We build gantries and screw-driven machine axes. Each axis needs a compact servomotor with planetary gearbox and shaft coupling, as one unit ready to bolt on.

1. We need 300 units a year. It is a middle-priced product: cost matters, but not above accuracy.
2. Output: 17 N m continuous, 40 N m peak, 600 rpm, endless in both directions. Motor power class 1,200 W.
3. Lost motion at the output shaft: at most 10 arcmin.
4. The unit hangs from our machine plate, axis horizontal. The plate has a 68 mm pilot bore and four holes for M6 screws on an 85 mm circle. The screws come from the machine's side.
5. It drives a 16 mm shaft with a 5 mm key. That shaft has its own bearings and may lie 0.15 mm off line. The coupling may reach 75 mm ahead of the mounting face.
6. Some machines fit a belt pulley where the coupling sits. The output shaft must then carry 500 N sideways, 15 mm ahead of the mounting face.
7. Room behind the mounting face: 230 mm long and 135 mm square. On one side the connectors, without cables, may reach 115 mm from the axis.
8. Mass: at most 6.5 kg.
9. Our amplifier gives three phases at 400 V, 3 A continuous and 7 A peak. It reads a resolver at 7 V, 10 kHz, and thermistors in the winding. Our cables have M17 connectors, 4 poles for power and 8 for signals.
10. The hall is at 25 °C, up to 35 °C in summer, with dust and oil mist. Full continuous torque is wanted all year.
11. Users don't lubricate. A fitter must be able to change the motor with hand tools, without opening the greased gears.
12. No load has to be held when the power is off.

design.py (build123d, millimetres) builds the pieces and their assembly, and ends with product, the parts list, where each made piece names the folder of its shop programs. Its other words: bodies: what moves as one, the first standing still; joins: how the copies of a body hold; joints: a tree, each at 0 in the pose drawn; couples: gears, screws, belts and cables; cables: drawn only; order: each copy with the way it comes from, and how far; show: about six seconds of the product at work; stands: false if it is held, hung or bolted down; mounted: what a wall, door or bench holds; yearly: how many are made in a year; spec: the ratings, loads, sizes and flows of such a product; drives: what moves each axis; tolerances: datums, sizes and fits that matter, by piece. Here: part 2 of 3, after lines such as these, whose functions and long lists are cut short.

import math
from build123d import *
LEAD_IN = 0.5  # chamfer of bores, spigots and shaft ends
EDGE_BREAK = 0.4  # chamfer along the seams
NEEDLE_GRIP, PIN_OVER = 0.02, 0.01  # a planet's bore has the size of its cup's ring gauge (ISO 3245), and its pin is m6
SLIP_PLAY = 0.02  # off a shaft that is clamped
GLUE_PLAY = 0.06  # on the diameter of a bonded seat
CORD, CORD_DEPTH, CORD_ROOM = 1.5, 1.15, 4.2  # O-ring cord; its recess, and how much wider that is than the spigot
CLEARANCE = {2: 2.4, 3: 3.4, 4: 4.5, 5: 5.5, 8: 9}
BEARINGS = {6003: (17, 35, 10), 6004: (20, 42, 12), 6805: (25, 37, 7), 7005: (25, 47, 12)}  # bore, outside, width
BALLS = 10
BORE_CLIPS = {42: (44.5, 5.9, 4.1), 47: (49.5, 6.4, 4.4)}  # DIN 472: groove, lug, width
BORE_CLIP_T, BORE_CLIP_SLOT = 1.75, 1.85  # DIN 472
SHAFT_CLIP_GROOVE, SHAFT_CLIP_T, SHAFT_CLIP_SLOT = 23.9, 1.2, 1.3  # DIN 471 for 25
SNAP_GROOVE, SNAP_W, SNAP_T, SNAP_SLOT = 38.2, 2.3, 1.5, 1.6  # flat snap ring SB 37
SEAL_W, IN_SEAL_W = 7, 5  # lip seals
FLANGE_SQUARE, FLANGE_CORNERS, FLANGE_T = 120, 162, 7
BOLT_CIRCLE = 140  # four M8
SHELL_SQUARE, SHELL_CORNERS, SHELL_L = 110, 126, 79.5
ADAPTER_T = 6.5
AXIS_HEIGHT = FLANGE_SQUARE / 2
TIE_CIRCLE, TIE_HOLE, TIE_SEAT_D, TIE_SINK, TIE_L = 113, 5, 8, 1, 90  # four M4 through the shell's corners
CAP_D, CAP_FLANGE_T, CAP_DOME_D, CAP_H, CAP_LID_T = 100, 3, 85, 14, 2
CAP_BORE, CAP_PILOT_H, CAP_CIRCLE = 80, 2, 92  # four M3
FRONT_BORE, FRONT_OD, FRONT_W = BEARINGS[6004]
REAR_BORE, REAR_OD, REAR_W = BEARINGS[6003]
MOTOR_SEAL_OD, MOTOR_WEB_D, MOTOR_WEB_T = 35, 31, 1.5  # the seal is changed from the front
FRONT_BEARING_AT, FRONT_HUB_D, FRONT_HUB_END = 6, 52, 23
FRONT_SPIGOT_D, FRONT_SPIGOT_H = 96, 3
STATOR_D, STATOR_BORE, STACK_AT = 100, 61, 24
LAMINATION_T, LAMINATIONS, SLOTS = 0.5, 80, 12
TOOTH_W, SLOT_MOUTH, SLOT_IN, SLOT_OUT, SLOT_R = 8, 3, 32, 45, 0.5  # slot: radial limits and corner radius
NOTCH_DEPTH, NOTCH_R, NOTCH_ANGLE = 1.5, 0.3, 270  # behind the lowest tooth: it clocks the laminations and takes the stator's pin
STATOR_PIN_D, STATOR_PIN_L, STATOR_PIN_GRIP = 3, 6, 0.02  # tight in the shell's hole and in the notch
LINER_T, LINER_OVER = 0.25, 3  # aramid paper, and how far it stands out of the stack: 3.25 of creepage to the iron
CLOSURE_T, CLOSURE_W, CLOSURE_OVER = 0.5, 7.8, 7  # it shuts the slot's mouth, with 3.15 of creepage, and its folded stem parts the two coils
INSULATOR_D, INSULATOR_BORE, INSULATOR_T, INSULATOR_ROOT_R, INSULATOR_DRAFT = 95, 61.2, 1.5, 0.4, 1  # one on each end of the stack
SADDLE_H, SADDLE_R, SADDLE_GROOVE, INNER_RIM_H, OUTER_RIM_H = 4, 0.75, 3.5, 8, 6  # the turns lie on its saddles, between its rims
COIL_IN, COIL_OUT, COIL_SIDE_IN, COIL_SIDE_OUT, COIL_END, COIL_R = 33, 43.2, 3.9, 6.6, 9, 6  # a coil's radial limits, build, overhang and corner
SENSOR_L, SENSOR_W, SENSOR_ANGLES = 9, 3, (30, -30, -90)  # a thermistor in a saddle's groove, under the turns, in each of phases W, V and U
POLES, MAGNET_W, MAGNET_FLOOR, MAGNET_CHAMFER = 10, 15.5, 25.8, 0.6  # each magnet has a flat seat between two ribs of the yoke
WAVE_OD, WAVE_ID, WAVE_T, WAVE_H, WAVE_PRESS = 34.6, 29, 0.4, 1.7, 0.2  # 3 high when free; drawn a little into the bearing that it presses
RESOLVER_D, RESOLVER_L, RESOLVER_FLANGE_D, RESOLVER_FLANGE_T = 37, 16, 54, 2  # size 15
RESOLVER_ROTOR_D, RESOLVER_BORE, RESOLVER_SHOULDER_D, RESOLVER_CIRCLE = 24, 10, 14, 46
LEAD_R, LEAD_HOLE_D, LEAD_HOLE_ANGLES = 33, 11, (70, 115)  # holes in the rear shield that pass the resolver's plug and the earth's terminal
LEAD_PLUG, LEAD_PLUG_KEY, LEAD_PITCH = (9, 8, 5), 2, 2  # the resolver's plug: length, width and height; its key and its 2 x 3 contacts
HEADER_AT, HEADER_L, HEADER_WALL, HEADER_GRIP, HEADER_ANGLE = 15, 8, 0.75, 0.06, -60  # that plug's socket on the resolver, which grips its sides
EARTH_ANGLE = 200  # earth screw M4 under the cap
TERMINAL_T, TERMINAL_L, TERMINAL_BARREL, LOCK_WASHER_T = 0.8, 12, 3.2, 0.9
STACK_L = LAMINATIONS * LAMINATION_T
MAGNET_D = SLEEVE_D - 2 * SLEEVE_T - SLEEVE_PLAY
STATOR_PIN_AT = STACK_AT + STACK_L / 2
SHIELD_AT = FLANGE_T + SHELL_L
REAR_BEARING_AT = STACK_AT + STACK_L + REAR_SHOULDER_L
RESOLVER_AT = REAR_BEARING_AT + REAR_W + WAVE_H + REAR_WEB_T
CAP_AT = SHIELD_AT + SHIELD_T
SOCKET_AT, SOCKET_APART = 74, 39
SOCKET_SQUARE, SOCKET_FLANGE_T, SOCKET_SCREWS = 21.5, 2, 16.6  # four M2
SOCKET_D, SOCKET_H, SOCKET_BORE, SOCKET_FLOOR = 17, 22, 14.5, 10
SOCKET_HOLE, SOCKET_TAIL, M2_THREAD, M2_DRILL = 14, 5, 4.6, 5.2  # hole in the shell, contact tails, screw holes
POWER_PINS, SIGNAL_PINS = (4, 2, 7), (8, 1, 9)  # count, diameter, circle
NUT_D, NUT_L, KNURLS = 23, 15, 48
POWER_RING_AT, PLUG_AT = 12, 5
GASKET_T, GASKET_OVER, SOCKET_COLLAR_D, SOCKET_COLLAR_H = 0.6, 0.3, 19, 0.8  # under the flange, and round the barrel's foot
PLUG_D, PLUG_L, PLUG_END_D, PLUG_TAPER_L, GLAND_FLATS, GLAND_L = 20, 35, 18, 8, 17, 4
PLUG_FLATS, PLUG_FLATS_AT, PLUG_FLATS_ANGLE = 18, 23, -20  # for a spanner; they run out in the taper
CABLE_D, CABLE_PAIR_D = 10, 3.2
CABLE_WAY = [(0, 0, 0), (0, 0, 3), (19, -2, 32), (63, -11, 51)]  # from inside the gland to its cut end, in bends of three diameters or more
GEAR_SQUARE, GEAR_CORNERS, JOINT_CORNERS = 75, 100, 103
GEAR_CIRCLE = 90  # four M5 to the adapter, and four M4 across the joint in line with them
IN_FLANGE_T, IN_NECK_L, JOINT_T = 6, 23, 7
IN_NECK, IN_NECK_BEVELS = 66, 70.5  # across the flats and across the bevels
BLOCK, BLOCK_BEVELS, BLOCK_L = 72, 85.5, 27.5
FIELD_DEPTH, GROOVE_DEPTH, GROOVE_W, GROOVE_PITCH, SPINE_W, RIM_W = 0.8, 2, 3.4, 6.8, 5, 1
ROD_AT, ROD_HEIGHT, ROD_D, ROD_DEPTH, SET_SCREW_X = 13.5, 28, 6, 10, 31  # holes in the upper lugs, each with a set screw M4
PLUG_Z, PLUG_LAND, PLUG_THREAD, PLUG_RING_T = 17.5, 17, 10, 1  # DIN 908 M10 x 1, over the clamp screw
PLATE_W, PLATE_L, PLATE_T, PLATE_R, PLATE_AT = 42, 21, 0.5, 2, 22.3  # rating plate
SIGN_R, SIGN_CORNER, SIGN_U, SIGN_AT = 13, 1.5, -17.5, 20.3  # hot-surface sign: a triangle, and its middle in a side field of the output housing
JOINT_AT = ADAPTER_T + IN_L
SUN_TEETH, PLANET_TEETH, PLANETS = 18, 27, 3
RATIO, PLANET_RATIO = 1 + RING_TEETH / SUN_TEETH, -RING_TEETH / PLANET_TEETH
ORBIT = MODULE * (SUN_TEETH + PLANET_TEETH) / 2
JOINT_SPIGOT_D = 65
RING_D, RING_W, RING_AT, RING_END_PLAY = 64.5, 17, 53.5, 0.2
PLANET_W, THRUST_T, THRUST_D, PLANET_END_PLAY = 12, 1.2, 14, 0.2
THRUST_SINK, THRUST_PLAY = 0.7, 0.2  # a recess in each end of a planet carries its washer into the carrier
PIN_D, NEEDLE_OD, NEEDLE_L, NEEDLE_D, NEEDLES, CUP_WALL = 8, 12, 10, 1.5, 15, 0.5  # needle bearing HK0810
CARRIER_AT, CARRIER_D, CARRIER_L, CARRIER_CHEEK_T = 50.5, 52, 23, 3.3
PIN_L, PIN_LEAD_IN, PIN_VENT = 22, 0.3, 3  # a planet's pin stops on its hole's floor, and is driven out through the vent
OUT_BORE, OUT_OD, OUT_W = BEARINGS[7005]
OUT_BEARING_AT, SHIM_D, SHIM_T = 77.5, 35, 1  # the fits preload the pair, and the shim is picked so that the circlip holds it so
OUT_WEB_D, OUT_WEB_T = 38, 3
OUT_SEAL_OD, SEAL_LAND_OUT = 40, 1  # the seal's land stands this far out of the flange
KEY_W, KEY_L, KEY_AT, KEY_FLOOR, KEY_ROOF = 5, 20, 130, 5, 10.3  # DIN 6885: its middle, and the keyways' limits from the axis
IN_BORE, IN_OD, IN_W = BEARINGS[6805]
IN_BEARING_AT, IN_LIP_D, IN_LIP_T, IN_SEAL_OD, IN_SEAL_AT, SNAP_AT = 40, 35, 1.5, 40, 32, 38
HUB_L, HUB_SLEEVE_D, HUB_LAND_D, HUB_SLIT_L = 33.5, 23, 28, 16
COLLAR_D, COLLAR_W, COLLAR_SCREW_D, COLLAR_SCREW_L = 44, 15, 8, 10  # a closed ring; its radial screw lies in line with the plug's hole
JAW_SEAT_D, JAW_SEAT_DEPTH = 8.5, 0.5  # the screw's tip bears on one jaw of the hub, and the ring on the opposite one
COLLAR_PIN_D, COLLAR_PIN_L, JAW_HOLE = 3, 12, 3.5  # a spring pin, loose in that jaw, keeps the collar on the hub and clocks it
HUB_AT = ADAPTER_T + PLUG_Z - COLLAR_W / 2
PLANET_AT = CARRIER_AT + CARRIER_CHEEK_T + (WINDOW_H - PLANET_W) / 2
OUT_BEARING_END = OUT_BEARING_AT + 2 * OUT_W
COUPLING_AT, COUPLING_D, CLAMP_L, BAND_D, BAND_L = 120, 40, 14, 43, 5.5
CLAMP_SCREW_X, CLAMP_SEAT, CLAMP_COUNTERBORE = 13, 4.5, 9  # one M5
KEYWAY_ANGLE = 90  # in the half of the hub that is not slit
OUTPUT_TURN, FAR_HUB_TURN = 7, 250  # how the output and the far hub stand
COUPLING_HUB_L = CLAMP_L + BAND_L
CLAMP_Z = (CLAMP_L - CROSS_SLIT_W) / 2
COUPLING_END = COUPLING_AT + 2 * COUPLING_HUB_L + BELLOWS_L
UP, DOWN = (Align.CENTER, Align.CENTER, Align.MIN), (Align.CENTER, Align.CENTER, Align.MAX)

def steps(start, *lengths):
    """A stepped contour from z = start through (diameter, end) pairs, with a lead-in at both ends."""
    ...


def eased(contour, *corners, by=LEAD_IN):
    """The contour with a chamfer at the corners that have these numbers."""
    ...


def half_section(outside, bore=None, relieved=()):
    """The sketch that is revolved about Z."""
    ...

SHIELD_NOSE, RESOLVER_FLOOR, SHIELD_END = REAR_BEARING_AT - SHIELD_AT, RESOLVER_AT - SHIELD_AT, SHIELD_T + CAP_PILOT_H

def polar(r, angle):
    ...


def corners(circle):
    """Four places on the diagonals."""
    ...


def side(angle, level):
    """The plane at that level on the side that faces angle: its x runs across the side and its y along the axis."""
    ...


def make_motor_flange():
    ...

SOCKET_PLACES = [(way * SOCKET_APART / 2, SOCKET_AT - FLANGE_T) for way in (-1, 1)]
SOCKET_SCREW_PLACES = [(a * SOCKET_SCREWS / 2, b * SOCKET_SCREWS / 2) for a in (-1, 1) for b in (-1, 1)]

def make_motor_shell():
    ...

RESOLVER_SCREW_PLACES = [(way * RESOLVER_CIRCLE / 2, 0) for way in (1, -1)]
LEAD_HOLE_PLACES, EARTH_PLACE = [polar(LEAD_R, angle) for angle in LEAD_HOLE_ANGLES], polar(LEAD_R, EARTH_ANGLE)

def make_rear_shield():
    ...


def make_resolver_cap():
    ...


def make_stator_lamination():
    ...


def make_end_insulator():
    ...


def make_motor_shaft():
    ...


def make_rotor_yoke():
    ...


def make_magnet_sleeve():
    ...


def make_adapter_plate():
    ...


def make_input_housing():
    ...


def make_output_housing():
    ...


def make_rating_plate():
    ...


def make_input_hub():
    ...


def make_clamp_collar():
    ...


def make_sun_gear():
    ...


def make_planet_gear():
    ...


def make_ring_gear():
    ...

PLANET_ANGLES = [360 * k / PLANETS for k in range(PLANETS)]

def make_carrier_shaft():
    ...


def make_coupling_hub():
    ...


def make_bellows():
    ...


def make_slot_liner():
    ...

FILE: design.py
def make_slot_closure():
    # The two layers of its stem are one
    with BuildPart() as closure:
        with BuildSketch(), Locations((SLOT_IN + LINER_T, 0)):
            Rectangle(CLOSURE_T, CLOSURE_W, align=(Align.MIN, Align.CENTER))
            Rectangle(SLOT_OUT - SLOT_IN - 2 * LINER_T, 2 * CLOSURE_T, align=(Align.MIN, Align.CENTER))
        extrude(amount=STACK_L + 2 * CLOSURE_OVER)
    return closure.part


def make_coil():
    window = TOOTH_W + 2 * LINER_T
    with BuildPart() as coil:
        for r, build in ((COIL_IN, COIL_SIDE_IN), (COIL_OUT, COIL_SIDE_OUT)):
            with BuildSketch(side(0, r)):
                RectangleRounded(window + 2 * build, STACK_L + 2 * COIL_END, COIL_R)
        loft()
        with BuildSketch(side(0, COIL_IN)):
            RectangleRounded(window, STACK_L + 2 * SADDLE_H, SADDLE_R + LINER_T)
        extrude(amount=COIL_OUT - COIL_IN, mode=Mode.SUBTRACT)
    return coil.part


def make_magnet():
    with BuildPart() as magnet:
        revolve(half_section([(MAGNET_D, 0, MAGNET_CHAMFER), (MAGNET_D, STACK_L, MAGNET_CHAMFER)]), Axis.Z)
        with Locations((MAGNET_FLOOR + GLUE_PLAY / 2, 0)):
            Box(MAGNET_W, MAGNET_W, STACK_L, align=(Align.MIN, Align.CENTER, Align.MIN), mode=Mode.INTERSECT)
    return magnet.part


def make_thermistor():
    with BuildPart() as sensor:
        Box(SENSOR_L, SENSOR_W, SADDLE_H - INSULATOR_T, align=(Align.MIN, Align.CENTER, Align.MIN))
        fillet(sensor.edges().filter_by(Axis.X), SENSOR_W / 4)
    return sensor.part


LEAD_PLUG_AT = Rot(0, 0, HEADER_ANGLE) * Pos(HEADER_AT + HEADER_WALL, 0, RESOLVER_FLANGE_T + HEADER_WALL)


def make_resolver_plug(narrower=0.0):
    # Its contacts are left out
    length, width, height = LEAD_PLUG
    with BuildPart() as plug:
        Box(length, width - narrower, height, align=(Align.MIN, Align.CENTER, Align.MIN))
        Box(length, LEAD_PLUG_KEY, height + HEADER_WALL, align=(Align.MIN, Align.CENTER, Align.MIN))
    return plug.part


def make_resolver_stator():
    _, width, height = LEAD_PLUG
    with BuildPart() as stator:
        with BuildSketch():
            Circle(RESOLVER_FLANGE_D / 2)
            with Locations(*RESOLVER_SCREW_PLACES):
                SlotOverall(2 * CLEARANCE[3], CLEARANCE[3], rotation=90, mode=Mode.SUBTRACT)  # for setting its zero
        extrude(amount=RESOLVER_FLANGE_T)
        Cylinder((RESOLVER_D - SLIP_PLAY) / 2, RESOLVER_L - RESOLVER_FLANGE_T - LEAD_IN, align=DOWN)
        Hole(RESOLVER_ROTOR_D / 2 + 0.3)
        with Locations(LEAD_PLUG_AT):
            with Locations((-HEADER_WALL, 0, -HEADER_WALL)):
                Box(HEADER_L, width + 2 * HEADER_WALL, height + 2 * HEADER_WALL, align=(Align.MIN, Align.CENTER, Align.MIN))
            add(make_resolver_plug(HEADER_GRIP), mode=Mode.SUBTRACT)
    return stator.part


def make_ring(bore, outside, width, edge=0.0):
    """A washer, or one ring of a bearing."""
    with BuildPart() as ring:
        revolve(half_section([(outside, 0, edge), (outside, width, edge)], [(bore, 0, edge), (bore, width, edge)]), Axis.Z)
    return ring.part


def make_bearing(number, angular=False):
    # The inner ring with its raceway; shields and balls are one with the outer ring
    bore, outside, width = BEARINGS[number]
    section, ball, path = 0.32 * (outside - bore), 0.14 * (outside - bore), (bore + outside) / 4
    with BuildPart() as inner:
        add(make_ring(bore, bore + section, width, 0.3))
        with Locations((0, 0, width / 2)):
            Torus(path, ball + 0.02, mode=Mode.SUBTRACT)
    with BuildPart() as outer:
        add(make_ring(outside - section if angular else bore + section + 0.4, outside, width, 0.3))
        if angular:  # it is open, and the outer ring has one shoulder, at its back on z = 0
            with Locations((0, 0, width / 2)):
                Cylinder(path + ball + 0.1, width, align=UP, mode=Mode.SUBTRACT)
        with Locations((0, 0, width / 2)), PolarLocations(path, BALLS):
            Sphere(ball)
    return inner.part, outer.part


def make_o_ring(bore):
    # Drawn round; its recess squeezes it by 23%
    with BuildPart() as ring:
        Torus((bore + CORD) / 2, CORD / 2)
    return ring.part


def make_shaft_seal(d, outside, w=SEAL_W, dust_lip=False):
    # Its air side lies on z = 0. Drawn as fitted: when free, the rim is 0.2 larger and the lip 1 smaller
    r, h = d / 2, (outside - d) / 2
    case = [(0.93, 0), (1, 0.1), (1, 0.9), (0.93, 1), (0.76, 1), (0.72, 0.95), (0.72, 0.28)]
    lip = [(0.3, 0.28), (0.25, 0.42), (0.3, 0.56), (0.3, 0.76), (0.36, 0.8), (0.36, 0.88), (0.3, 0.95), (0.23, 0.95), (0, 0.72), (0.205, 0.28)]
    lip += [(0.21, 0.18), (0, 0.1), (0, 0.04), (0.22, 0)] if dust_lip else [(0.22, 0)]
    with BuildPart() as seal:
        with BuildSketch(Plane.XZ):
            Polygon(*[(r + a * h, b * w) for a, b in case], *[(r + a * w, b * w) for a, b in lip], align=None)
            with Locations((r + 0.34 * w, 0.66 * w)):
                Circle(0.07 * w)  # garter spring
        revolve(axis=Axis.Z)
    return seal.part


def make_bore_circlip(d):
    groove, lug, width = BORE_CLIPS[d]
    with BuildPart() as ring:
        with BuildSketch():
            Circle(groove / 2 + width)
            with Locations((0, -0.2 * width)):
                Circle(groove / 2 - 0.8 * width, mode=Mode.SUBTRACT)
            with Locations((0, -groove / 2)):
                Rectangle(17, 2 * lug)
            Circle(groove / 2, mode=Mode.INTERSECT)
            Rectangle(7.2, groove, align=(Align.CENTER, Align.MAX), mode=Mode.SUBTRACT)
            with Locations((-6, 3.8 - groove / 2), (6, 3.8 - groove / 2)):
                Circle(1.25, mode=Mode.SUBTRACT)  # for the pliers
        extrude(amount=BORE_CLIP_T)
    return ring.part


def make_shaft_circlip():
    r = SHAFT_CLIP_GROOVE / 2
    with BuildPart() as ring:
        with BuildSketch():
            with Locations((0, 0.6)):
                Circle(r + 2.4)
            Rectangle(12.2, r + 4.4, align=(Align.CENTER, Align.MAX))
            Circle(r + 4.4, mode=Mode.INTERSECT)
            Circle(r, mode=Mode.SUBTRACT)
            Rectangle(4.2, 2 * r, align=(Align.CENTER, Align.MAX), mode=Mode.SUBTRACT)
            with Locations((-4.1, -r - 1.8), (4.1, -r - 1.8)):
                Circle(1, mode=Mode.SUBTRACT)  # for the pliers
        extrude(amount=SHAFT_CLIP_T)
    return ring.part


def make_snap_ring():
    with BuildPart() as ring:
        add(make_ring(SNAP_GROOVE - 2 * SNAP_W, SNAP_GROOVE, SNAP_T))
        Box(2 * SNAP_W, SNAP_GROOVE, SNAP_T, align=(Align.CENTER, Align.MAX, Align.MIN), mode=Mode.SUBTRACT)
    return ring.part


def make_wave_spring():
    wave = (WAVE_H + WAVE_PRESS - WAVE_T) / 2
    rims = [Edge.make_spline([(*polar(d / 2, a), wave + wave * math.cos(math.radians(3 * a))) for a in range(0, 360, 10)], periodic=True) for d in (WAVE_ID, WAVE_OD)]
    with BuildPart() as spring:
        extrude(Face.make_surface_from_curves(*rims), amount=WAVE_T, dir=(0, 0, 1))
    return spring.part


def make_needle_cup():
    with BuildPart() as cup:
        Cylinder(NEEDLE_OD / 2, NEEDLE_L)
        fillet(cup.edges().filter_by(GeomType.CIRCLE), 0.8 * CUP_WALL)
        Cylinder(NEEDLE_OD / 2 - CUP_WALL, NEEDLE_L - 2 * CUP_WALL, mode=Mode.SUBTRACT)
        Cylinder(PIN_D / 2 + 0.2 * NEEDLE_D, NEEDLE_L, mode=Mode.SUBTRACT)  # the lips keep the cage in
    return cup.part


def make_needles():
    middle, room = (PIN_D + NEEDLE_D) / 2, NEEDLE_L - 2 * CUP_WALL
    with BuildPart() as needles:
        Cylinder(middle + 0.25 * NEEDLE_D, room - 0.2)  # cage
        Cylinder(middle - 0.2 * NEEDLE_D, room, mode=Mode.SUBTRACT)
        with PolarLocations(middle, NEEDLES):
            Cylinder(NEEDLE_D / 2 - 0.01, room - 0.4 * NEEDLE_D - 0.6)
    return needles.part


def make_planet_pin():
    d = PIN_D + PIN_OVER
    with BuildPart() as pin:
        revolve(half_section([(d, 0, 0.4), (d, PIN_L - 1.6), (d - 0.85, PIN_L)]), Axis.Z)
    return pin.part


def hexagon(flats, z):
    with BuildSketch(Plane.XY.offset(z), mode=Mode.PRIVATE) as sketch:
        RegularPolygon(flats / 2, 6, major_radius=False)
    return sketch.sketch


def make_cap_screw(d, length):
    head, key = {3: (5.5, 2.5), 4: (7, 3), 5: (8.5, 4), 8: (13, 6)}[d]
    with BuildPart() as screw:
        revolve(half_section([(d, -length, min(0.12 * d, 0.6)), (d, 0), (head, 0), (head, d, 0.1 * d)]), Axis.Z)
        extrude(hexagon(key, d), -0.55 * d, mode=Mode.SUBTRACT)
    return screw.part


def make_hexagon_bolt():
    with BuildPart() as bolt:
        revolve(half_section([(5, -12, 0.6), (5, 0), (9.3, 0, 0.5), (9.3, 3.5, 0.6)]), Axis.Z)
        extrude(hexagon(8, 0), 12, both=True, mode=Mode.INTERSECT)
    return bolt.part


def make_nut():
    with BuildPart() as nut:
        revolve(half_section([(13, 0), (15.2, 0.8), (15.2, 6), (13, 6.8)], [(8, 0), (8, 6.8)]), Axis.Z)
        extrude(hexagon(13, 0), 6.8, mode=Mode.INTERSECT)
    return nut.part


def make_pan_screw():
    with BuildPart() as screw:
        revolve(half_section([(2, -6, 0.24), (2, 0), (4, 0), (4, 1.6)]), Axis.Z)
        fillet(screw.edges().sort_by(Axis.Z)[-1], 0.9)
        with Locations((0, 0, 1.6)), PolarLocations(0, 2, angular_range=180):
            Box(2, 0.5, 1, align=DOWN, mode=Mode.SUBTRACT)
    return screw.part


def make_set_screw(d, length):
    with BuildPart() as screw:
        revolve(half_section([(d, -length, min(0.12 * d, 0.6)), (d, 0)]), Axis.Z)
        extrude(hexagon(d / 2, 0), -0.39 * length, mode=Mode.SUBTRACT)
    return screw.part


def make_screw_plug():
    with BuildPart() as plug:
        revolve(half_section([(PLUG_THREAD, -8, 0.7), (PLUG_THREAD, -1.5), (8.4, -1.5), (8.4, 0), (14, 0), (14, 3, 0.5)]), Axis.Z)
        extrude(hexagon(5, 3), -5, mode=Mode.SUBTRACT)
    return plug.part


def make_earth_terminal():
    with BuildPart() as terminal:
        with BuildSketch():
            Circle(4)
            Rectangle(7.5, 2.8, align=(Align.MIN, Align.CENTER))
            Circle(2.15, mode=Mode.SUBTRACT)
        extrude(amount=TERMINAL_T)
        with BuildSketch(Plane.YZ.offset(TERMINAL_L)), Locations((0, TERMINAL_BARREL / 2 + 0.05)):
            Circle(TERMINAL_BARREL / 2)
            Circle(TERMINAL_BARREL / 2 - TERMINAL_T, mode=Mode.SUBTRACT)
        extrude(amount=-5)
    return terminal.part


def make_lock_washer():
    with BuildPart() as washer:
        add(make_ring(4.6, 7.6, LOCK_WASHER_T))
        with Locations(Location((3.8, 0, LOCK_WASHER_T / 2), (30, 0, 0))):
            Box(3.8, 0.3, 4 * LOCK_WASHER_T, mode=Mode.SUBTRACT)  # the slanting split
    return washer.part


def make_spring_pin():
    with BuildPart() as pin:
        add(make_ring(0.6 * COLLAR_PIN_D, COLLAR_PIN_D, COLLAR_PIN_L, 0.25))
        Box(COLLAR_PIN_D / 8, COLLAR_PIN_D, COLLAR_PIN_L, align=(Align.CENTER, Align.MIN, Align.MIN), mode=Mode.SUBTRACT)
    return pin.part


def make_stator_pin():
    with BuildPart() as pin:
        revolve(half_section([(STATOR_PIN_D, 0, 0.3), (STATOR_PIN_D, STATOR_PIN_L, 0.3)]), Axis.Z)
    return pin.part


def make_hot_sign():
    # Its print is left out
    with BuildPart() as sign:
        with BuildSketch() as outline:
            Polygon(*[polar(SIGN_R, 120 * k) for k in range(3)], align=None)
            fillet(outline.vertices(), SIGN_CORNER)
        extrude(amount=PLATE_T)
    return sign.part


def make_key():
    with BuildPart() as key:
        with BuildSketch():
            SlotOverall(KEY_L, KEY_W)
        extrude(amount=KEY_W)
        chamfer(key.edges().filter_by(Plane.XY), 0.3)
    return key.part


def pin_places(pins):
    return [polar(pins[2] / 2, 360 * (k + 0.5) / pins[0]) for k in range(pins[0])]


def make_socket(pins):
    # Shell, insulator and gasket are one solid
    with BuildPart() as socket:
        for square, height in ((SOCKET_SQUARE + 2 * GASKET_OVER, GASKET_T), (SOCKET_SQUARE, SOCKET_FLANGE_T)):
            with BuildSketch():
                RectangleRounded(square, square, (square - SOCKET_SCREWS) / 2)
            extrude(amount=height)
        Cylinder(SOCKET_COLLAR_D / 2, SOCKET_FLANGE_T + SOCKET_COLLAR_H, align=UP)
        Cylinder(SOCKET_D / 2, SOCKET_H, align=UP)
        Cylinder(SOCKET_HOLE / 2 - 0.1, SOCKET_TAIL - 2, align=DOWN)
        with BuildSketch(Plane.XY.offset(SOCKET_FLOOR)):
            Circle(SOCKET_BORE / 2)
            with Locations((0, SOCKET_BORE / 2)):
                Rectangle(1.5, 1.6, mode=Mode.SUBTRACT)  # key
        extrude(amount=SOCKET_H, mode=Mode.SUBTRACT)
        with Locations(*SOCKET_SCREW_PLACES):
            Hole(CLEARANCE[2] / 2)
        with Locations(*pin_places(pins)):
            Hole(pins[1] / 2)
    return socket.part


def make_contacts(pins):
    with BuildPart() as contacts:
        with Locations(*[(*at, -SOCKET_TAIL) for at in pin_places(pins)]):
            Cylinder(pins[1] / 2, SOCKET_TAIL + SOCKET_H - 1, align=UP)
        fillet(contacts.edges().group_by(Axis.Z)[-1], 0.4 * pins[1])
    return contacts.part


def knurl_sketch(z):
    with BuildSketch(Plane.XY.offset(z), mode=Mode.PRIVATE) as sketch:
        with PolarLocations(NUT_D / 2, KNURLS):
            Rectangle(0.5, 0.5, rotation=45)
    return sketch.sketch


def make_power_ring():
    waist, top = NUT_L / 2, SOCKET_H - POWER_RING_AT
    with BuildPart() as ring:
        outside = eased(steps(0, (NUT_D, waist - 0.5), (NUT_D - 1, waist + 0.5), (NUT_D, NUT_L)), 0, by=1.5)
        revolve(half_section(outside, eased(steps(0, (SOCKET_D, top), (SOCKET_D + 1, NUT_L)), -1, by=1)), Axis.Z)
        extrude(knurl_sketch(0), NUT_L - 1.5, mode=Mode.SUBTRACT)
    return ring.part


def make_signal_plug():
    # Body, turning nut, insert and gland are one solid; the gland grips the cable
    top, end = SOCKET_H - PLUG_AT, PLUG_L + GLAND_L
    with BuildPart() as plug:
        extrude(hexagon(GLAND_FLATS, PLUG_L), GLAND_L)
        revolve(half_section([(PLUG_END_D + 1, PLUG_L, 0.8), (PLUG_END_D + 1, end, 1)]), Axis.Z, mode=Mode.INTERSECT)
        revolve(half_section([(NUT_D, 0, 1.5), (NUT_D, NUT_L, LEAD_IN), (PLUG_D, NUT_L), (PLUG_D, PLUG_L - PLUG_TAPER_L), (PLUG_END_D, PLUG_L, EDGE_BREAK)]), Axis.Z)
        extrude(knurl_sketch(2), NUT_L - 3.5, mode=Mode.SUBTRACT)
        with Locations(*[side(PLUG_FLATS_ANGLE + turn, PLUG_FLATS / 2) for turn in (0, 180)]), Locations((0, PLUG_FLATS_AT)):
            Box(PLUG_D, PLUG_L - PLUG_FLATS_AT, 2, align=(Align.CENTER, Align.MIN, Align.MIN), mode=Mode.SUBTRACT)
        Cylinder(SOCKET_D / 2, top, align=UP, mode=Mode.SUBTRACT)
        with Locations((0, 0, top)):
            Cylinder(SOCKET_BORE / 2 - 1, SOCKET_H - SOCKET_FLOOR - 0.2, align=DOWN)  # insert
            with Locations(*pin_places(SIGNAL_PINS)):
                Cylinder(SIGNAL_PINS[1] / 2, SOCKET_H, align=DOWN, mode=Mode.SUBTRACT)
        with Locations((0, 0, end)):
            CounterBoreHole(CABLE_D / 2 + 0.1, CABLE_D / 2 + 2.2, 4, GLAND_L + 2)
    return plug.part


def cable_sweep(section):
    """The section, led along the cable's way."""
    with BuildPart() as cable:
        with BuildLine() as way:
            run = Line(*CABLE_WAY[:2])
            for end in CABLE_WAY[2:]:
                run = TangentArc(run @ 1, end, tangent=run % 1)
        sweep(section, way.wire())
    return cable.part


def make_cable_jacket():
    with BuildSketch() as section:
        Circle(CABLE_D / 2)
        Circle(CABLE_D / 2 - 0.9, mode=Mode.SUBTRACT)
    return cable_sweep(section.sketch)


def make_cable_pairs():
    with BuildSketch() as section:
        with Locations(*corners(1.5 * CABLE_PAIR_D)):
            Circle(CABLE_PAIR_D / 2)
            Circle(CABLE_PAIR_D / 2 - 0.4, mode=Mode.SUBTRACT)  # the screen
            Rectangle(CABLE_PAIR_D - 0.6, 1)  # its two cores are one
    return cable_sweep(section.sketch)


# ================================================================ places
def rearward(station, turn=0):
    """On the axis, behind the motor's mounting face, with z to the rear and y up."""
    return Location(Plane((0, station, AXIS_HEIGHT), x_dir=(-1, 0, 0), z_dir=(0, 1, 0))) * Rot(0, 0, turn)


def forward(station, turn=0):
    """On the axis, ahead of the motor's mounting face, with z to the output and y up."""
    return Location(Plane((0, -station, AXIS_HEIGHT), x_dir=(1, 0, 0), z_dir=(0, -1, 0))) * Rot(0, 0, turn)


def on_side(angle, level, u, z):
    return Location(side(angle, level)) * Pos(u, z)


def copies(name, count, first=1):
    return [f"{name}-{k}" for k in range(first, count + 1)]


SIGNAL_SOCKET, POWER_SOCKET = (Pos(x, SOCKET_AT, AXIS_HEIGHT + SHELL_SQUARE / 2) for x, _ in SOCKET_PLACES)
CABLE_START = SIGNAL_SOCKET * Pos(0, 0, PLUG_AT + PLUG_L - 2)
RESOLVER_STATOR = rearward(SHIELD_AT + SHIELD_END)
EARTH = RESOLVER_STATOR * Pos(*EARTH_PLACE) * Rot(0, 0, EARTH_ANGLE - 90)
COUPLING_HUBS = [forward(COUPLING_AT, OUTPUT_TURN - KEYWAY_ANGLE), rearward(-COUPLING_END, FAR_HUB_TURN)]
ORBITS = [Rot(0, 0, OUTPUT_TURN + angle) * Pos(ORBIT, 0) for angle in PLANET_ANGLES]
NEEDLES_AT = PLANET_AT + PLANET_W / 2
THRUST_STATIONS = (PLANET_AT + THRUST_SINK - THRUST_T, PLANET_AT + PLANET_W - THRUST_SINK)
OUTPUT_BEARINGS = (forward(OUT_BEARING_AT + OUT_W), rearward(-OUT_BEARING_AT - OUT_W))
HOT_SIGNS = (forward(JOINT_AT) * on_side(0, BLOCK / 2 - FIELD_DEPTH, SIGN_U, SIGN_AT), forward(-FLANGE_T - SHELL_L / 2) * on_side(0, SHELL_SQUARE / 2, 0, 0))

if __name__ == "__main__":
    lamination, liner, coil, magnet = make_stator_lamination(), make_slot_liner(), make_coil(), make_magnet()
    insulator, closure, thermistor = make_end_insulator(), make_slot_closure(), make_thermistor()
    front_inner, front_outer = make_bearing(6004)
    rear_inner, rear_outer = make_bearing(6003)
    input_inner, input_outer = make_bearing(6805)
    output_inner, output_outer = make_bearing(7005, angular=True)
    planet, planet_pin, needle_cup, needles = make_planet_gear(), make_planet_pin(), make_needle_cup(), make_needles()
    thrust_washer, shaft_circlip, coupling_hub = make_ring(PIN_D + 0.1, THRUST_D, THRUST_T), make_shaft_circlip(), make_coupling_hub()

    tie_screw, m3_screw, joint_screw, flange_screw, clamp_screw = (make_cap_screw(*size) for size in ((4, TIE_L), (3, 8), (4, 14), (8, 25), (5, 16)))
    m3_washer, m8_washer, nut = make_ring(3.2, 7, 0.5), make_ring(8.4, 16, 1.6), make_nut()
    hexagon_bolt, pan_screw, set_screw, hot_sign = make_hexagon_bolt(), make_pan_screw(), make_set_screw(4, 4), make_hot_sign()
    resolver_end = RESOLVER_AT + RESOLVER_L

    assembly = Compound(children=[
        forward(JOINT_AT) * make_output_housing(),  # Output housing-1
        forward(ADAPTER_T) * make_input_housing(),  # Input housing-1
        forward(0) * make_adapter_plate(),  # Adapter plate-1
        rearward(0) * make_motor_flange(),  # Motor flange-1
        rearward(FLANGE_T) * make_motor_shell(),  # Motor shell-1
        rearward(SHIELD_AT) * make_rear_shield(),  # Rear shield-1
        rearward(CAP_AT) * make_resolver_cap(),  # Resolver cap-1
        *[rearward(STACK_AT + k * LAMINATION_T) * lamination for k in range(LAMINATIONS)],  # Stator lamination
        rearward(STATOR_PIN_AT) * on_side(NOTCH_ANGLE, STATOR_D / 2 - NOTCH_DEPTH, 0, 0) * make_stator_pin(),  # Stator pin-1
        *[place * insulator for place in (forward(-STACK_AT), rearward(STACK_AT + STACK_L))],  # End insulator
        *[rearward(STACK_AT - LINER_OVER, 360 * (k + 0.5) / SLOTS) * liner for k in range(SLOTS)],  # Slot liner
        *[rearward(STACK_AT + STACK_L / 2, 360 * k / SLOTS) * coil for k in range(SLOTS)],  # Coil
        *[rearward(STACK_AT - CLOSURE_OVER, 360 * (k + 0.5) / SLOTS) * closure for k in range(SLOTS)],  # Slot closure
        *[rearward(STACK_AT + STACK_L + INSULATOR_T, angle) * Pos(COIL_IN, 0) * thermistor for angle in SENSOR_ANGLES],  # Thermistor
        rearward(0) * make_motor_shaft(),  # Motor shaft-1
        rearward(STACK_AT) * make_rotor_yoke(),  # Rotor yoke-1
        *[rearward(STACK_AT, 360 * k / POLES) * magnet for k in range(POLES)],  # Magnet
        rearward(STACK_AT) * make_magnet_sleeve(),  # Magnet sleeve-1
        forward(MOTOR_WEB_T - FRONT_BEARING_AT) * make_shaft_seal(FRONT_BORE, MOTOR_SEAL_OD, dust_lip=True),  # Motor seal-1
        rearward(FRONT_BEARING_AT) * front_inner,  # Front bearing inner ring-1
        rearward(FRONT_BEARING_AT) * front_outer,  # Front bearing outer ring-1
        rearward(FRONT_BEARING_AT + FRONT_W) * make_bore_circlip(FRONT_OD),  # Motor circlip-1
        rearward(REAR_BEARING_AT) * rear_inner,  # Rear bearing inner ring-1
        rearward(REAR_BEARING_AT) * rear_outer,  # Rear bearing outer ring-1
        rearward(REAR_BEARING_AT + REAR_W / 2) * make_o_ring(REAR_OD),  # Rear seat O-ring-1
        rearward(REAR_BEARING_AT + REAR_W - WAVE_PRESS) * make_wave_spring(),  # Wave spring-1
        rearward(RESOLVER_AT) * make_ring(RESOLVER_BORE, RESOLVER_ROTOR_D, RESOLVER_L, 0.3),  # Resolver rotor-1
        rearward(resolver_end) * make_ring(4.3, 12, 1),  # Resolver rotor washer-1
        rearward(resolver_end + 1) * make_cap_screw(4, 10),  # Resolver rotor screw-1
        RESOLVER_STATOR * make_resolver_stator(),  # Resolver stator-1
        RESOLVER_STATOR * LEAD_PLUG_AT * make_resolver_plug(),  # Resolver plug-1
        *[rearward(resolver_end) * Pos(*at) * m3_washer for at in RESOLVER_SCREW_PLACES],  # Resolver washer
        *[rearward(resolver_end + 0.5) * Pos(*at) * m3_screw for at in RESOLVER_SCREW_PLACES],  # Resolver screw
        *[rearward(CAP_AT + CAP_FLANGE_T) * Pos(*at) * m3_screw for at in corners(CAP_CIRCLE)],  # Cap screw
        *[rearward(CAP_AT - TIE_SINK) * Pos(*at) * tie_screw for at in corners(TIE_CIRCLE)],  # Tie screw
        rearward(FLANGE_T + CORD_DEPTH / 2) * make_o_ring(FRONT_SPIGOT_D),  # Front O-ring-1
        rearward(SHIELD_AT - CORD_DEPTH / 2) * make_o_ring(STATOR_D),  # Rear O-ring-1
        rearward(CAP_AT + CORD_DEPTH / 2) * make_o_ring(CAP_BORE),  # Cap O-ring-1
        EARTH * make_earth_terminal(),  # Earth terminal-1
        EARTH * Pos(0, 0, TERMINAL_T) * make_lock_washer(),  # Earth washer-1
        EARTH * Pos(0, 0, TERMINAL_T + LOCK_WASHER_T) * make_cap_screw(4, 8),  # Earth screw-1
        POWER_SOCKET * make_socket(POWER_PINS),  # Power socket-1
        POWER_SOCKET * make_contacts(POWER_PINS),  # Power contacts-1
        POWER_SOCKET * Pos(0, 0, POWER_RING_AT) * make_power_ring(),  # Power ring-1
        SIGNAL_SOCKET * make_socket(SIGNAL_PINS),  # Signal socket-1
        SIGNAL_SOCKET * make_contacts(SIGNAL_PINS),  # Signal contacts-1
        SIGNAL_SOCKET * Pos(0, 0, PLUG_AT) * make_signal_plug(),  # Signal plug-1
        CABLE_START * make_cable_jacket(),  # Signal cable jacket-1
        CABLE_START * make_cable_pairs(),  # Signal cable pairs-1
        *[place * Pos(*at, SOCKET_FLANGE_T) * pan_screw for place in (POWER_SOCKET, SIGNAL_SOCKET) for at in SOCKET_SCREW_PLACES],  # Socket screw
        *[rearward(FLANGE_T) * Pos(*at) * flange_screw for at in corners(BOLT_CIRCLE)],  # Flange screw
        *[forward(ADAPTER_T) * Pos(*at) * m8_washer for at in corners(BOLT_CIRCLE)],  # Flange washer
        *[forward(ADAPTER_T + 1.6) * Pos(*at) * nut for at in corners(BOLT_CIRCLE)],  # Flange nut
        *[forward(ADAPTER_T + IN_FLANGE_T) * Pos(*at) * hexagon_bolt for at in corners(GEAR_CIRCLE)],  # Adapter bolt
        *[rearward(JOINT_T - JOINT_AT) * Pos(*at) * joint_screw for at in corners(GEAR_CIRCLE)],  # Joint screw
        forward(JOINT_AT + CORD_DEPTH / 2) * make_o_ring(JOINT_SPIGOT_D),  # Gearbox O-ring-1
        forward(ADAPTER_T) * on_side(0, IN_NECK / 2, 0, PLUG_Z) * make_ring(PLUG_THREAD + 0.2, 14, PLUG_RING_T),  # Plug ring-1
        forward(ADAPTER_T) * on_side(0, IN_NECK / 2 + PLUG_RING_T, 0, PLUG_Z) * make_screw_plug(),  # Screw plug-1
        *[forward(JOINT_AT) * on_side(90, GEAR_SQUARE / 2 - 0.2, way * SET_SCREW_X, ROD_AT) * set_screw for way in (1, -1)],  # Set screw
        forward(JOINT_AT) * on_side(90, BLOCK / 2 - FIELD_DEPTH, 0, PLATE_AT) * make_rating_plate(),  # Rating plate-1
        *[place * hot_sign for place in HOT_SIGNS],  # Hot sign
        forward(HUB_AT) * make_input_hub(),  # Input hub-1
        forward(HUB_AT) * make_clamp_collar(),  # Clamp collar-1
        forward(HUB_AT) * on_side(0, HUB_SLEEVE_D / 2 - JAW_SEAT_DEPTH + COLLAR_SCREW_L, 0, COLLAR_W / 2) * make_set_screw(COLLAR_SCREW_D, COLLAR_SCREW_L),  # Collar screw-1
        forward(HUB_AT) * on_side(180, COLLAR_D / 2 - COLLAR_PIN_L, 0, COLLAR_W / 2) * make_spring_pin(),  # Collar pin-1
        forward(IN_SEAL_AT) * make_shaft_seal(HUB_LAND_D, IN_SEAL_OD, IN_SEAL_W),  # Input seal-1
        forward(SNAP_AT) * make_snap_ring(),  # Input snap ring-1
        forward(IN_BEARING_AT) * input_inner,  # Input bearing inner ring-1
        forward(IN_BEARING_AT) * input_outer,  # Input bearing outer ring-1
        forward(IN_BEARING_AT + IN_W / 2) * make_o_ring(IN_OD),  # Input seat O-ring-1
        *[forward(at) * shaft_circlip for at in (IN_BEARING_AT + IN_W, OUT_BEARING_END + SHIM_T)],  # Shaft circlip
        forward(HUB_AT + HUB_L, RATIO * OUTPUT_TURN) * make_sun_gear(),  # Sun gear-1
        forward(RING_AT) * make_ring_gear(),  # Ring gear-1
        forward(CARRIER_AT, OUTPUT_TURN) * make_carrier_shaft(),  # Carrier shaft-1
        forward(KEY_AT, OUTPUT_TURN) * on_side(0, KEY_FLOOR, 0, 0) * Rot(0, 0, 90) * make_key(),  # Key-1
        *[forward(PLANET_AT) * orbit * Rot(0, 0, PLANET_RATIO * OUTPUT_TURN) * planet for orbit in ORBITS],  # Planet gear
        *[forward(NEEDLES_AT) * orbit * needle_cup for orbit in ORBITS],  # Needle cup
        *[forward(NEEDLES_AT) * orbit * needles for orbit in ORBITS],  # Needles
        *[forward(CARRIER_AT) * orbit * planet_pin for orbit in ORBITS],  # Planet pin
        *[forward(at) * orbit * thrust_washer for orbit in ORBITS for at in THRUST_STATIONS],  # Thrust washer
        *[place * output_inner for place in OUTPUT_BEARINGS],  # Output bearing inner ring
        *[place * output_outer for place in OUTPUT_BEARINGS],  # Output bearing outer ring
        forward(OUT_BEARING_END) * make_ring(OUT_BORE + 0.1, SHIM_D, SHIM_T),  # Output shim-1
        forward(OUT_BEARING_AT - BORE_CLIP_T) * make_bore_circlip(OUT_OD),  # Output circlip-1
        rearward(-OUT_BEARING_END - OUT_WEB_T - SEAL_W) * make_shaft_seal(OUT_BORE, OUT_SEAL_OD, dust_lip=True),  # Output seal-1
        *[place * coupling_hub for place in COUPLING_HUBS],  # Coupling hub
        *[place * on_side(270, CLAMP_SEAT, CLAMP_SCREW_X, CLAMP_Z) * clamp_screw for place in COUPLING_HUBS],  # Clamp screw
        forward(COUPLING_AT + COUPLING_HUB_L) * make_bellows(),  # Bellows-1
    ])


# ================================================================ product
def made(name, material, finish, **more):
    return {name: {"folder": name.lower().replace(" ", "_"), "material": material, "finish": finish, **more}}


def bought(names, what, material=None, finish=None, grams=None, **more):
    entry = {key: value for key, value in dict(bought=what, material=material, finish=finish, grams=grams, **more).items() if value is not None}
    return {name: entry for name in names.split(", ")}


def thread(male, d, z0, z1):
    return [{"male": male, "d": d, "pitch": 1, "from": [0, 0, z0], "to": [0, 0, z1]}]


def put(*names, way=None, travel=None, **more):
    return {"put": list(names), **({"from": list(way), "travel": travel} if way else {}), **more}


def bearing(name, k=1):
    return f"{name} bearing inner ring-{k}", f"{name} bearing outer ring-{k}"


def spot(place, *at):
    return list((place * Pos(*at)).position)


def heading(place, *way):
    return list((place * Pos(*way)).position - place.position)


def wire(d, colour, *points):
    return {"d": d, "finish": f"{colour} plastic", "through": [["frame", at, way] for at, way in points]}


def round_motor(r, angle, station, outward=0, onward=0, rear=0, aside=0):
    """A point of a wire inside the motor, with its heading."""
    place = rearward(station, angle)
    return spot(place, r, aside, 0), heading(place, outward, onward, rear)


def from_contact(socket, pins, k):
    return spot(socket, *pin_places(pins)[k], -SOCKET_TAIL), [0, 0, -1]


COIL_TOP = STACK_AT + STACK_L + COIL_END  # where the coils' ends leave
FIRST_COIL = 90  # the coil at which phase U begins, so that no link passes under the signal socket
LOOP_AT = RESOLVER_AT + RESOLVER_L + 3  # where the leads lie under the cap


def link(first, last, r):
    """Winding wire from one coil round to another, counted from the first of phase U."""
    a, b = (FIRST_COIL + 360 * k / SLOTS for k in (first, last))
    lift = 4
    turn = math.degrees(lift / r)
    run = [a + turn + (b - a - 2 * turn) * k / (last - first) for k in range(last - first + 1)]
    return wire(1, "brown", round_motor(r, a, COIL_TOP, rear=1), *[round_motor(r, at, COIL_TOP + lift, onward=1) for at in run], round_motor(r, b, COIL_TOP, rear=-1))


def phase_lead(pin, coil, colour, r, station):
    """From a power contact along the shell's wall to the first coil of its phase."""
    end = FIRST_COIL + 360 * coil / SLOTS
    run = [round_motor(r, at, station, onward=1) for at in range(127, int(end) - 20, 25)]
    way = 1 if run else -1
    return wire(1.4, colour, from_contact(POWER_SOCKET, POWER_PINS, pin), *run, round_motor(COIL_OUT, end - 8 * way, COIL_TOP + 5.5, outward=-0.3, onward=way),
                round_motor(COIL_OUT - 1, end, COIL_TOP, rear=-1))


def through_shield(hole, end, dr=0.0, dz=0.0):
    """Points through a hole of the rear shield, and on round under the cap to the angle end: the slack that lets the shield come off its bearing."""
    r, way = LEAD_R + dr, math.copysign(1, end - hole)
    loop = [round_motor(r, hole + 10 * way + (end - hole - 10 * way) * k / 3, LOOP_AT + dz, onward=way) for k in range(4)]
    return [*(round_motor(r, hole, SHIELD_AT + z, rear=1, aside=-way * dz) for z in (-2, SHIELD_END - 1)), *loop]


def resolver_lead(pin, column, row, colour):
    """From a signal contact, over the coils and through the rear shield, to the resolver's plug."""
    hole, plug = LEAD_HOLE_ANGLES[0], RESOLVER_STATOR * LEAD_PLUG_AT
    return wire(0.7, colour, from_contact(SIGNAL_SOCKET, SIGNAL_PINS, pin), round_motor(COIL_OUT - 1, hole - 2, COIL_TOP + 3.5 + column, outward=-1, rear=0.2, aside=row),
                *through_shield(hole, HEADER_ANGLE + 15, column, row),
                (spot(plug, LEAD_PLUG[0], -LEAD_PITCH * column, LEAD_PLUG[2] / 2 + LEAD_PITCH * row), heading(plug, -1, 0, 0)))


def sensor_lead(angle, way):
    """Points from a thermistor, out under its coil and up inside the insulator's rim, to where the lead turns that way round the motor."""
    r, level = INSULATOR_D / 2 - INSULATOR_T - 0.8, STACK_AT + STACK_L + (INSULATOR_T + SADDLE_H) / 2
    return [round_motor(COIL_IN + SENSOR_L, angle, level, outward=1, aside=0.6 * way), round_motor(r, angle, level + 3.2, rear=1, aside=0.6 * way),
            round_motor(r, angle + 7 * way, COIL_TOP + 1.5, onward=way)]


def backward(points):
    return [(at, [-v for v in way]) for at, way in points[::-1]]


REAR, FRONT, ABOVE = (0, 1, 0), (0, -1, 0), (0, 0, 1)
AXIS = {"at": [0, 0, AXIS_HEIGHT], "axis": list(FRONT)}
ALUMINIUM, BLACK = "aluminium 6061-T6", "#14161b paint"
POWER_UNIT, SIGNAL_UNIT = "flanged power socket M17, 4 pins, 630 V 14 A, with gasket", "flanged signal socket M17, 8 pins, 60 V 3 A, with gasket"
CORD_SET, RESOLVER = "resolver cable with plug M17, 4 screened pairs 0.25 mm2", "frameless resolver size 15, 2 poles, 7 V 10 kHz"
OUTPUT_UNIT = "angular contact ball bearing 7005 B, 25 x 47 x 12, 40 degrees, matched for back to back"
NEEDLE_UNIT = "drawn cup needle bearing HK0810, 8 x 12 x 10"
PLANET_NUMBERS = range(1, PLANETS + 1)
STACK = copies("Stator lamination", LAMINATIONS)

product = {
    "name": "Servo actuator with planetary gearbox and bellows coupling",
    "yearly": 300,
    "pieces": {
        # Fits, threads, joint faces, the mounting face and the earth's seat are masked and stay bare, though the finish says black
        **made("Output housing", ALUMINIUM, BLACK),
        **made("Input housing", ALUMINIUM, BLACK),
        **made("Adapter plate", ALUMINIUM, BLACK),
        **made("Motor flange", ALUMINIUM, BLACK),
        **made("Motor shell", "aluminium 6063-T6", BLACK),
        **made("Rear shield", ALUMINIUM, BLACK),
        **made("Resolver cap", ALUMINIUM, BLACK),
        **made("Stator lamination", "electrical steel M400-50A", "steel"),
        **made("End insulator", "PPS-GF40", "#8a6a3c plastic"),
        **made("Motor shaft", "alloy steel 42CrMo4", "steel"),
        **made("Rotor yoke", "steel C45", "steel"),
        **made("Magnet sleeve", "stainless steel 304", "stainless steel"),
        **made("Rating plate", "aluminium 5052-H32", "aluminium"),
        **made("Input hub", "alloy steel 42CrMo4", "steel"),
        **made("Clamp collar", "alloy steel 42CrMo4", "blackened steel"),
        **made("Sun gear", "case-hardening steel 16MnCr5", "steel"),
        **made("Planet gear", "case-hardening steel 16MnCr5", "steel"),
        **made("Ring gear", "alloy steel 42CrMo4", "steel"),
        **made("Carrier shaft", "alloy steel 42CrMo4", "steel"),
        **made("Coupling hub", ALUMINIUM, "aluminium"),
        **bought("Bellows", "hydroformed metal bellows 47.5 x 36, 3 plies of 0.1, 4 folds, cuffs 43", "stainless steel 316", "stainless steel", 26),
        **bought("Hot sign", "warning sign for a hot surface, ISO 7010 W017, 20 mm, printed aluminium 0.5, adhesive for 150 C", "aluminium", "#f2b800 paint", 0.3),
        **bought("Slot liner", "aramid slot insulation paper 0.25, class F", "aramid paper", "#e6dcb8 plastic", 0.5),
        **bought("Slot closure", "aramid slot closure 0.5, folded to a T, class F", "aramid paper", "#e6dcb8 plastic", 0.9),
        **bought("Coil", "enamelled copper winding wire 0.75, grade 2, class F, 75 turns", "copper", "copper", 38),
        **bought("Magnet", "NdFeB loaf magnet N38SH, 15.5 x 40 x 3.7, radius 29.5", "neodymium", "nickel", 15.3),
        **bought("Thermistor", "PTC winding sensor DIN 44082, 140 C, sleeve and leads with reinforced insulation, tested at 4 kV", "aramid and polyester sleeve", "white plastic", 0.3),
        **bought("Resolver plug", "keyed crimp plug with friction lock, 2 x 3 poles, 2 mm pitch", "PA6-GF30", "black plastic", 0.5),
        **bought("Resolver stator", RESOLVER, "steel", "steel", 75),
        **bought("Resolver rotor", RESOLVER, "steel", "copper", 35),
        **bought("Power socket", POWER_UNIT, "zinc", BLACK, 22, threads=thread(True, SOCKET_D, POWER_RING_AT, SOCKET_H)),
        **bought("Power contacts", POWER_UNIT, "brass", "nickel", 3),
        **bought("Power ring", "knurled coupling ring M17 x 1", "zinc", BLACK, 16, threads=thread(False, SOCKET_D, 0, SOCKET_H - POWER_RING_AT)),
        **bought("Signal socket", SIGNAL_UNIT, "zinc", BLACK, 22, threads=thread(True, SOCKET_D, PLUG_AT, SOCKET_H)),
        **bought("Signal contacts", SIGNAL_UNIT, "brass", "gold", 1.5),
        **bought("Signal plug", CORD_SET, "zinc", BLACK, 45, threads=thread(False, SOCKET_D, 0, SOCKET_H - PLUG_AT)),
        **bought("Signal cable jacket", CORD_SET, "PVC", "#a9a99c plastic", 4),
        **bought("Signal cable pairs", CORD_SET, "copper", "tin", 8),
        **bought("Earth terminal", "crimp ring terminal M4, bare, 0.5-1 mm2, DIN 46234", "copper, tinned", "tin", 0.55),
        **bought("Earth washer", "spring lock washer M4, DIN 127 B, 4.1 x 7.6 x 0.9", "zinc steel", "zinc steel", 0.186),
        **bought("Front bearing inner ring, Front bearing outer ring", "BEARING 6004"),  # shielded, clearance C4: 20 to 36 microns, of which the fits take 17
        **bought("Rear bearing inner ring, Rear bearing outer ring", "BEARING 6003"),  # shielded, clearance C3
        **bought("Input bearing inner ring, Input bearing outer ring", "BEARING 6805"),  # clearance C3: 13 to 28 microns, of which the fit takes 9
        **bought("Output bearing inner ring", OUTPUT_UNIT, "bearing steel 100Cr6", "bright steel", 24),
        **bought("Output bearing outer ring", OUTPUT_UNIT, "bearing steel 100Cr6", "bright steel", 50),
        **bought("Needle cup", NEEDLE_UNIT, "case-hardened sheet steel", "bright steel", 1.65),
        **bought("Needles", NEEDLE_UNIT, "bearing steel 100Cr6 needles in a steel cage", "bright steel", 1.35),
        **bought("Planet pin", "hardened dowel pin 8 m6 x 22, steel, ISO 8734", "hardened steel, 60 HRC", "ground steel", 8.7),
        **bought("Collar pin", "slotted spring pin ISO 8752 3 x 12", "spring steel", "oiled spring steel", 0.39, flexible=True),
        **bought("Stator pin", f"ISO2338 {STATOR_PIN_D}x{STATOR_PIN_L}"),
        **bought("Key", "parallel key DIN6885 A 5 x 5 x 20, steel C45", "steel C45", "bright steel", 3.71),
        **bought("Thrust washer", "support washer DIN 988 S 8 x 14 x 1.2, hardened and ground", "spring steel", "steel", 1),
        **bought("Output shim", "shim ring 25 x 35 x 1, steel, DIN 988", "steel strip, cold rolled", "steel", 3.7),
        **bought("Wave spring", "wave spring washer for bearing 6202, 34.6 x 29 x 0.4, 3 high, 60 N at 1.7", "spring steel", "bright steel", 0.88, flexible=True),
        **bought("Motor circlip", "bore circlip DIN 472 42 x 1.75, groove 44.5 x 1.85", "spring steel", "blackened spring steel", 5.4),
        **bought("Output circlip", "bore circlip DIN 472 47 x 1.75, groove 49.5 x 1.85", "spring steel", "blackened spring steel", 6.5),
        **bought("Shaft circlip", "shaft circlip DIN 471 25 x 1.2, groove 23.9 x 1.3", "spring steel", "blackened spring steel", 1.9),
        **bought("Input snap ring", "flat snap ring for bores SB 37, 2.3 x 1.5, groove 38.2 x 1.6", "spring steel", "blackened spring steel", 2.9),
        **bought("Motor seal", "rotary shaft seal 20 x 35 x 7, type AS, FKM", "rubber FKM", "black rubber", 11),  # grease between its lips; the spring faces the gearbox
        **bought("Input seal", "rotary shaft seal 28 x 40 x 5, type A, FKM", "rubber FKM", "black rubber", 8),
        **bought("Output seal", "rotary shaft seal 25 x 40 x 7, type AS, FKM", "rubber FKM", "black rubber", 13),
        **bought("Front O-ring", f"ORING {FRONT_SPIGOT_D}x{CORD}", "rubber FKM"),
        **bought("Rear O-ring", f"ORING {STATOR_D}x{CORD}", "rubber FKM"),
        **bought("Cap O-ring", f"ORING {CAP_BORE}x{CORD}", "rubber FKM"),
        **bought("Gearbox O-ring", f"ORING {JOINT_SPIGOT_D}x{CORD}", "rubber FKM"),
        **bought("Rear seat O-ring", f"ORING {REAR_OD}x{CORD}", "rubber FKM"),
        **bought("Input seat O-ring", f"ORING {IN_OD}x{CORD}", "rubber FKM"),
        **bought("Screw plug", "screw plug DIN908 M10x1, steel, hexagon socket 5", "mild steel S235", "zinc steel", 7.3, threads=thread(True, PLUG_THREAD, -1.5, -8)),
        **bought("Plug ring", "flat sealing ring DIN 7603 10 x 14 x 1, copper, for M10", "copper", "copper", 0.6),
        **bought("Resolver rotor washer", "large or penny washer ISO7093 M4, 12 x 1, zinc steel", "mild steel S235", "zinc steel", 0.8),
        **bought("Resolver rotor screw", "ISO4762 M4x10"),
        **bought("Resolver washer", "ISO7089 M3"),
        **bought("Resolver screw, Cap screw", "ISO4762 M3x8"),
        **bought("Earth screw", "ISO4762 M4x8"),
        **bought("Tie screw", f"ISO4762 M4x{TIE_L}"),
        **bought("Socket screw", "ISO7045 M2x6", finish="blackened steel"),
        **bought("Flange screw", "ISO4762 M8x25", finish="blackened steel"),
        **bought("Flange washer", "ISO7089 M8", finish="blackened steel"),
        **bought("Flange nut", "ISO4032 M8", finish="blackened steel"),
        **bought("Adapter bolt", "ISO4017 M5x12", finish="blackened steel"),
        **bought("Joint screw", "ISO4762 M4x14", finish="blackened steel"),
        **bought("Set screw", "ISO4026 M4x4"),
        **bought("Collar screw", f"ISO4026 M{COLLAR_SCREW_D}x{COLLAR_SCREW_L}"),  # class 45H, at 12 N m
        **bought("Clamp screw", "ISO4762 M5x16", finish="blackened steel"),  # class 12.9, at 9 N m
    },
    "bodies": {
        "frame": ["Output housing-1"],
        "output": ["Carrier shaft-1", *copies("Planet pin", PLANETS), *copies("Needles", PLANETS), *copies("Thrust washer", 2 * PLANETS), *copies("Output bearing inner ring", 2),
                   "Output shim-1", "Shaft circlip-2", "Key-1", *copies("Coupling hub", 2), *copies("Clamp screw", 2), "Bellows-1"],
        "rotor": ["Motor shaft-1", "Rotor yoke-1", *copies("Magnet", POLES), "Magnet sleeve-1", "Front bearing inner ring-1", "Rear bearing inner ring-1",
                  "Resolver rotor-1", "Resolver rotor washer-1", "Resolver rotor screw-1",
                  "Input hub-1", "Clamp collar-1", "Collar screw-1", "Collar pin-1", "Input bearing inner ring-1", "Shaft circlip-1", "Sun gear-1"],
        **{f"planet {k}": [f"Planet gear-{k}", f"Needle cup-{k}"] for k in PLANET_NUMBERS},
    },
    "joins": [
        # Every screw but the earth's has threadlocker; gears and bearings are greased for life. Neither is listed
        *[[name, last, "glue"] for last, name in zip(STACK, STACK[1:])],  # bonding varnish, cured under pressure to one pack
        *[[name, "Motor shell-1", "press"] for name in STACK],  # the pack is shrunk in with retaining compound for 180 C, with the shell at 170 C
        ["Stator pin-1", "Motor shell-1", "press"],  # it goes in while the shell is hot and the pack can still turn, and clocks it
        ["End insulator-1", STACK[0], "glue"],
        ["End insulator-2", STACK[-1], "glue"],
        *[[name, STACK[0], "glue"] for name in copies("Slot liner", SLOTS)],  # varnished to the whole stack
        *[[f"Coil-{k}", f"Slot liner-{k}", "glue"] for k in range(1, SLOTS + 1)],  # impregnating varnish
        *[[f"Slot closure-{k}", f"Slot liner-{k}", "glue"] for k in range(1, SLOTS + 1)],
        *[[name, "End insulator-2", "glue"] for name in copies("Thermistor", len(SENSOR_ANGLES))],
        ["Resolver plug-1", "Resolver stator-1", "press"],
        ["Rotor yoke-1", "Motor shaft-1", "press"],
        *[[name, "Rotor yoke-1", "glue"] for name in copies("Magnet", POLES)],  # north and south in turn
        *[["Magnet sleeve-1", name, "glue"] for name in copies("Magnet", POLES)],
        ["Front bearing inner ring-1", "Motor shaft-1", "press"],
        ["Rear bearing inner ring-1", "Motor shaft-1", "press"],
        ["Front bearing outer ring-1", "Motor flange-1", "press"],
        ["Motor seal-1", "Motor flange-1", "press"],
        ["Input seal-1", "Input housing-1", "press"],
        ["Input bearing inner ring-1", "Input hub-1", "press"],
        ["Sun gear-1", "Input hub-1", "press"],
        ["Collar pin-1", "Clamp collar-1", "press"],
        ["Input hub-1", "Motor shaft-1", "clamp"],  # the collar shuts two jaws with 11 kN, which holds 25 N m against the motor's 9
        ["Ring gear-1", "Output housing-1", "press"],
        ["Output seal-1", "Output housing-1", "press"],
        *[[name, "Output housing-1", "press"] for name in copies("Output bearing outer ring", 2)],
        *[[name, "Carrier shaft-1", "press"] for name in copies("Output bearing inner ring", 2) + copies("Planet pin", PLANETS)],
        *[[f"Needle cup-{k}", f"Planet gear-{k}", "press"] for k in PLANET_NUMBERS],
        ["Motor circlip-1", "Motor flange-1", "snap"],
        ["Output circlip-1", "Output housing-1", "snap"],
        ["Input snap ring-1", "Input housing-1", "snap"],
        ["Shaft circlip-1", "Input hub-1", "snap"],
        ["Shaft circlip-2", "Carrier shaft-1", "snap"],
        ["Rating plate-1", "Output housing-1", "glue"],
        ["Hot sign-1", "Output housing-1", "glue"],
        ["Hot sign-2", "Motor shell-1", "glue"],
        ["Coupling hub-1", "Carrier shaft-1", "clamp"],  # friction holds about 55 N m without play, and the key about 65 more
        *[["Bellows-1", name, "glue"] for name in copies("Coupling hub", 2)],
    ],
    "joints": [
        {"name": "output", "type": "hinge", "on": "frame", "moves": "output", **AXIS, "at": spot(forward(OUT_BEARING_AT + OUT_W), 0, 0, 0)},
        {"name": "rotor", "type": "hinge", "on": "frame", "moves": "rotor", **AXIS},
        *[{"name": f"planet {k}", "type": "hinge", "on": "output", "moves": f"planet {k}", **AXIS, "at": spot(forward(PLANET_AT) * orbit, 0, 0, PLANET_W / 2)}
          for k, orbit in zip(PLANET_NUMBERS, ORBITS)],
    ],
    "couples": [
        *[{"follows": f"planet {k}", "drive": "output", "ratio": PLANET_RATIO, "between": [f"Planet gear-{k}", "Ring gear-1"]} for k in PLANET_NUMBERS],
        {"follows": "rotor", "drive": "output", "ratio": RATIO, "between": ["Sun gear-1", "Planet gear-1"]},
    ],
    # The motor gives 3.8 N m at 3,000 rpm; the amplifier limits it to 9 N m. Less 0.15 for seals and bearings, and at 95% through 5:1, that is 17.3 and 42 N m at 600 rpm.
    # At that rating, bolted to its machine in a room of 35 C, the gearbox reaches about 95 C, the shell 106 and the winding 129; the thermistors stop the drive at 140.
    "drives": [{"joint": "output", "by": [STACK[0], "Rotor yoke-1"], "rated": 17, "peak": 40, "speed": 3600, "brake": False}],
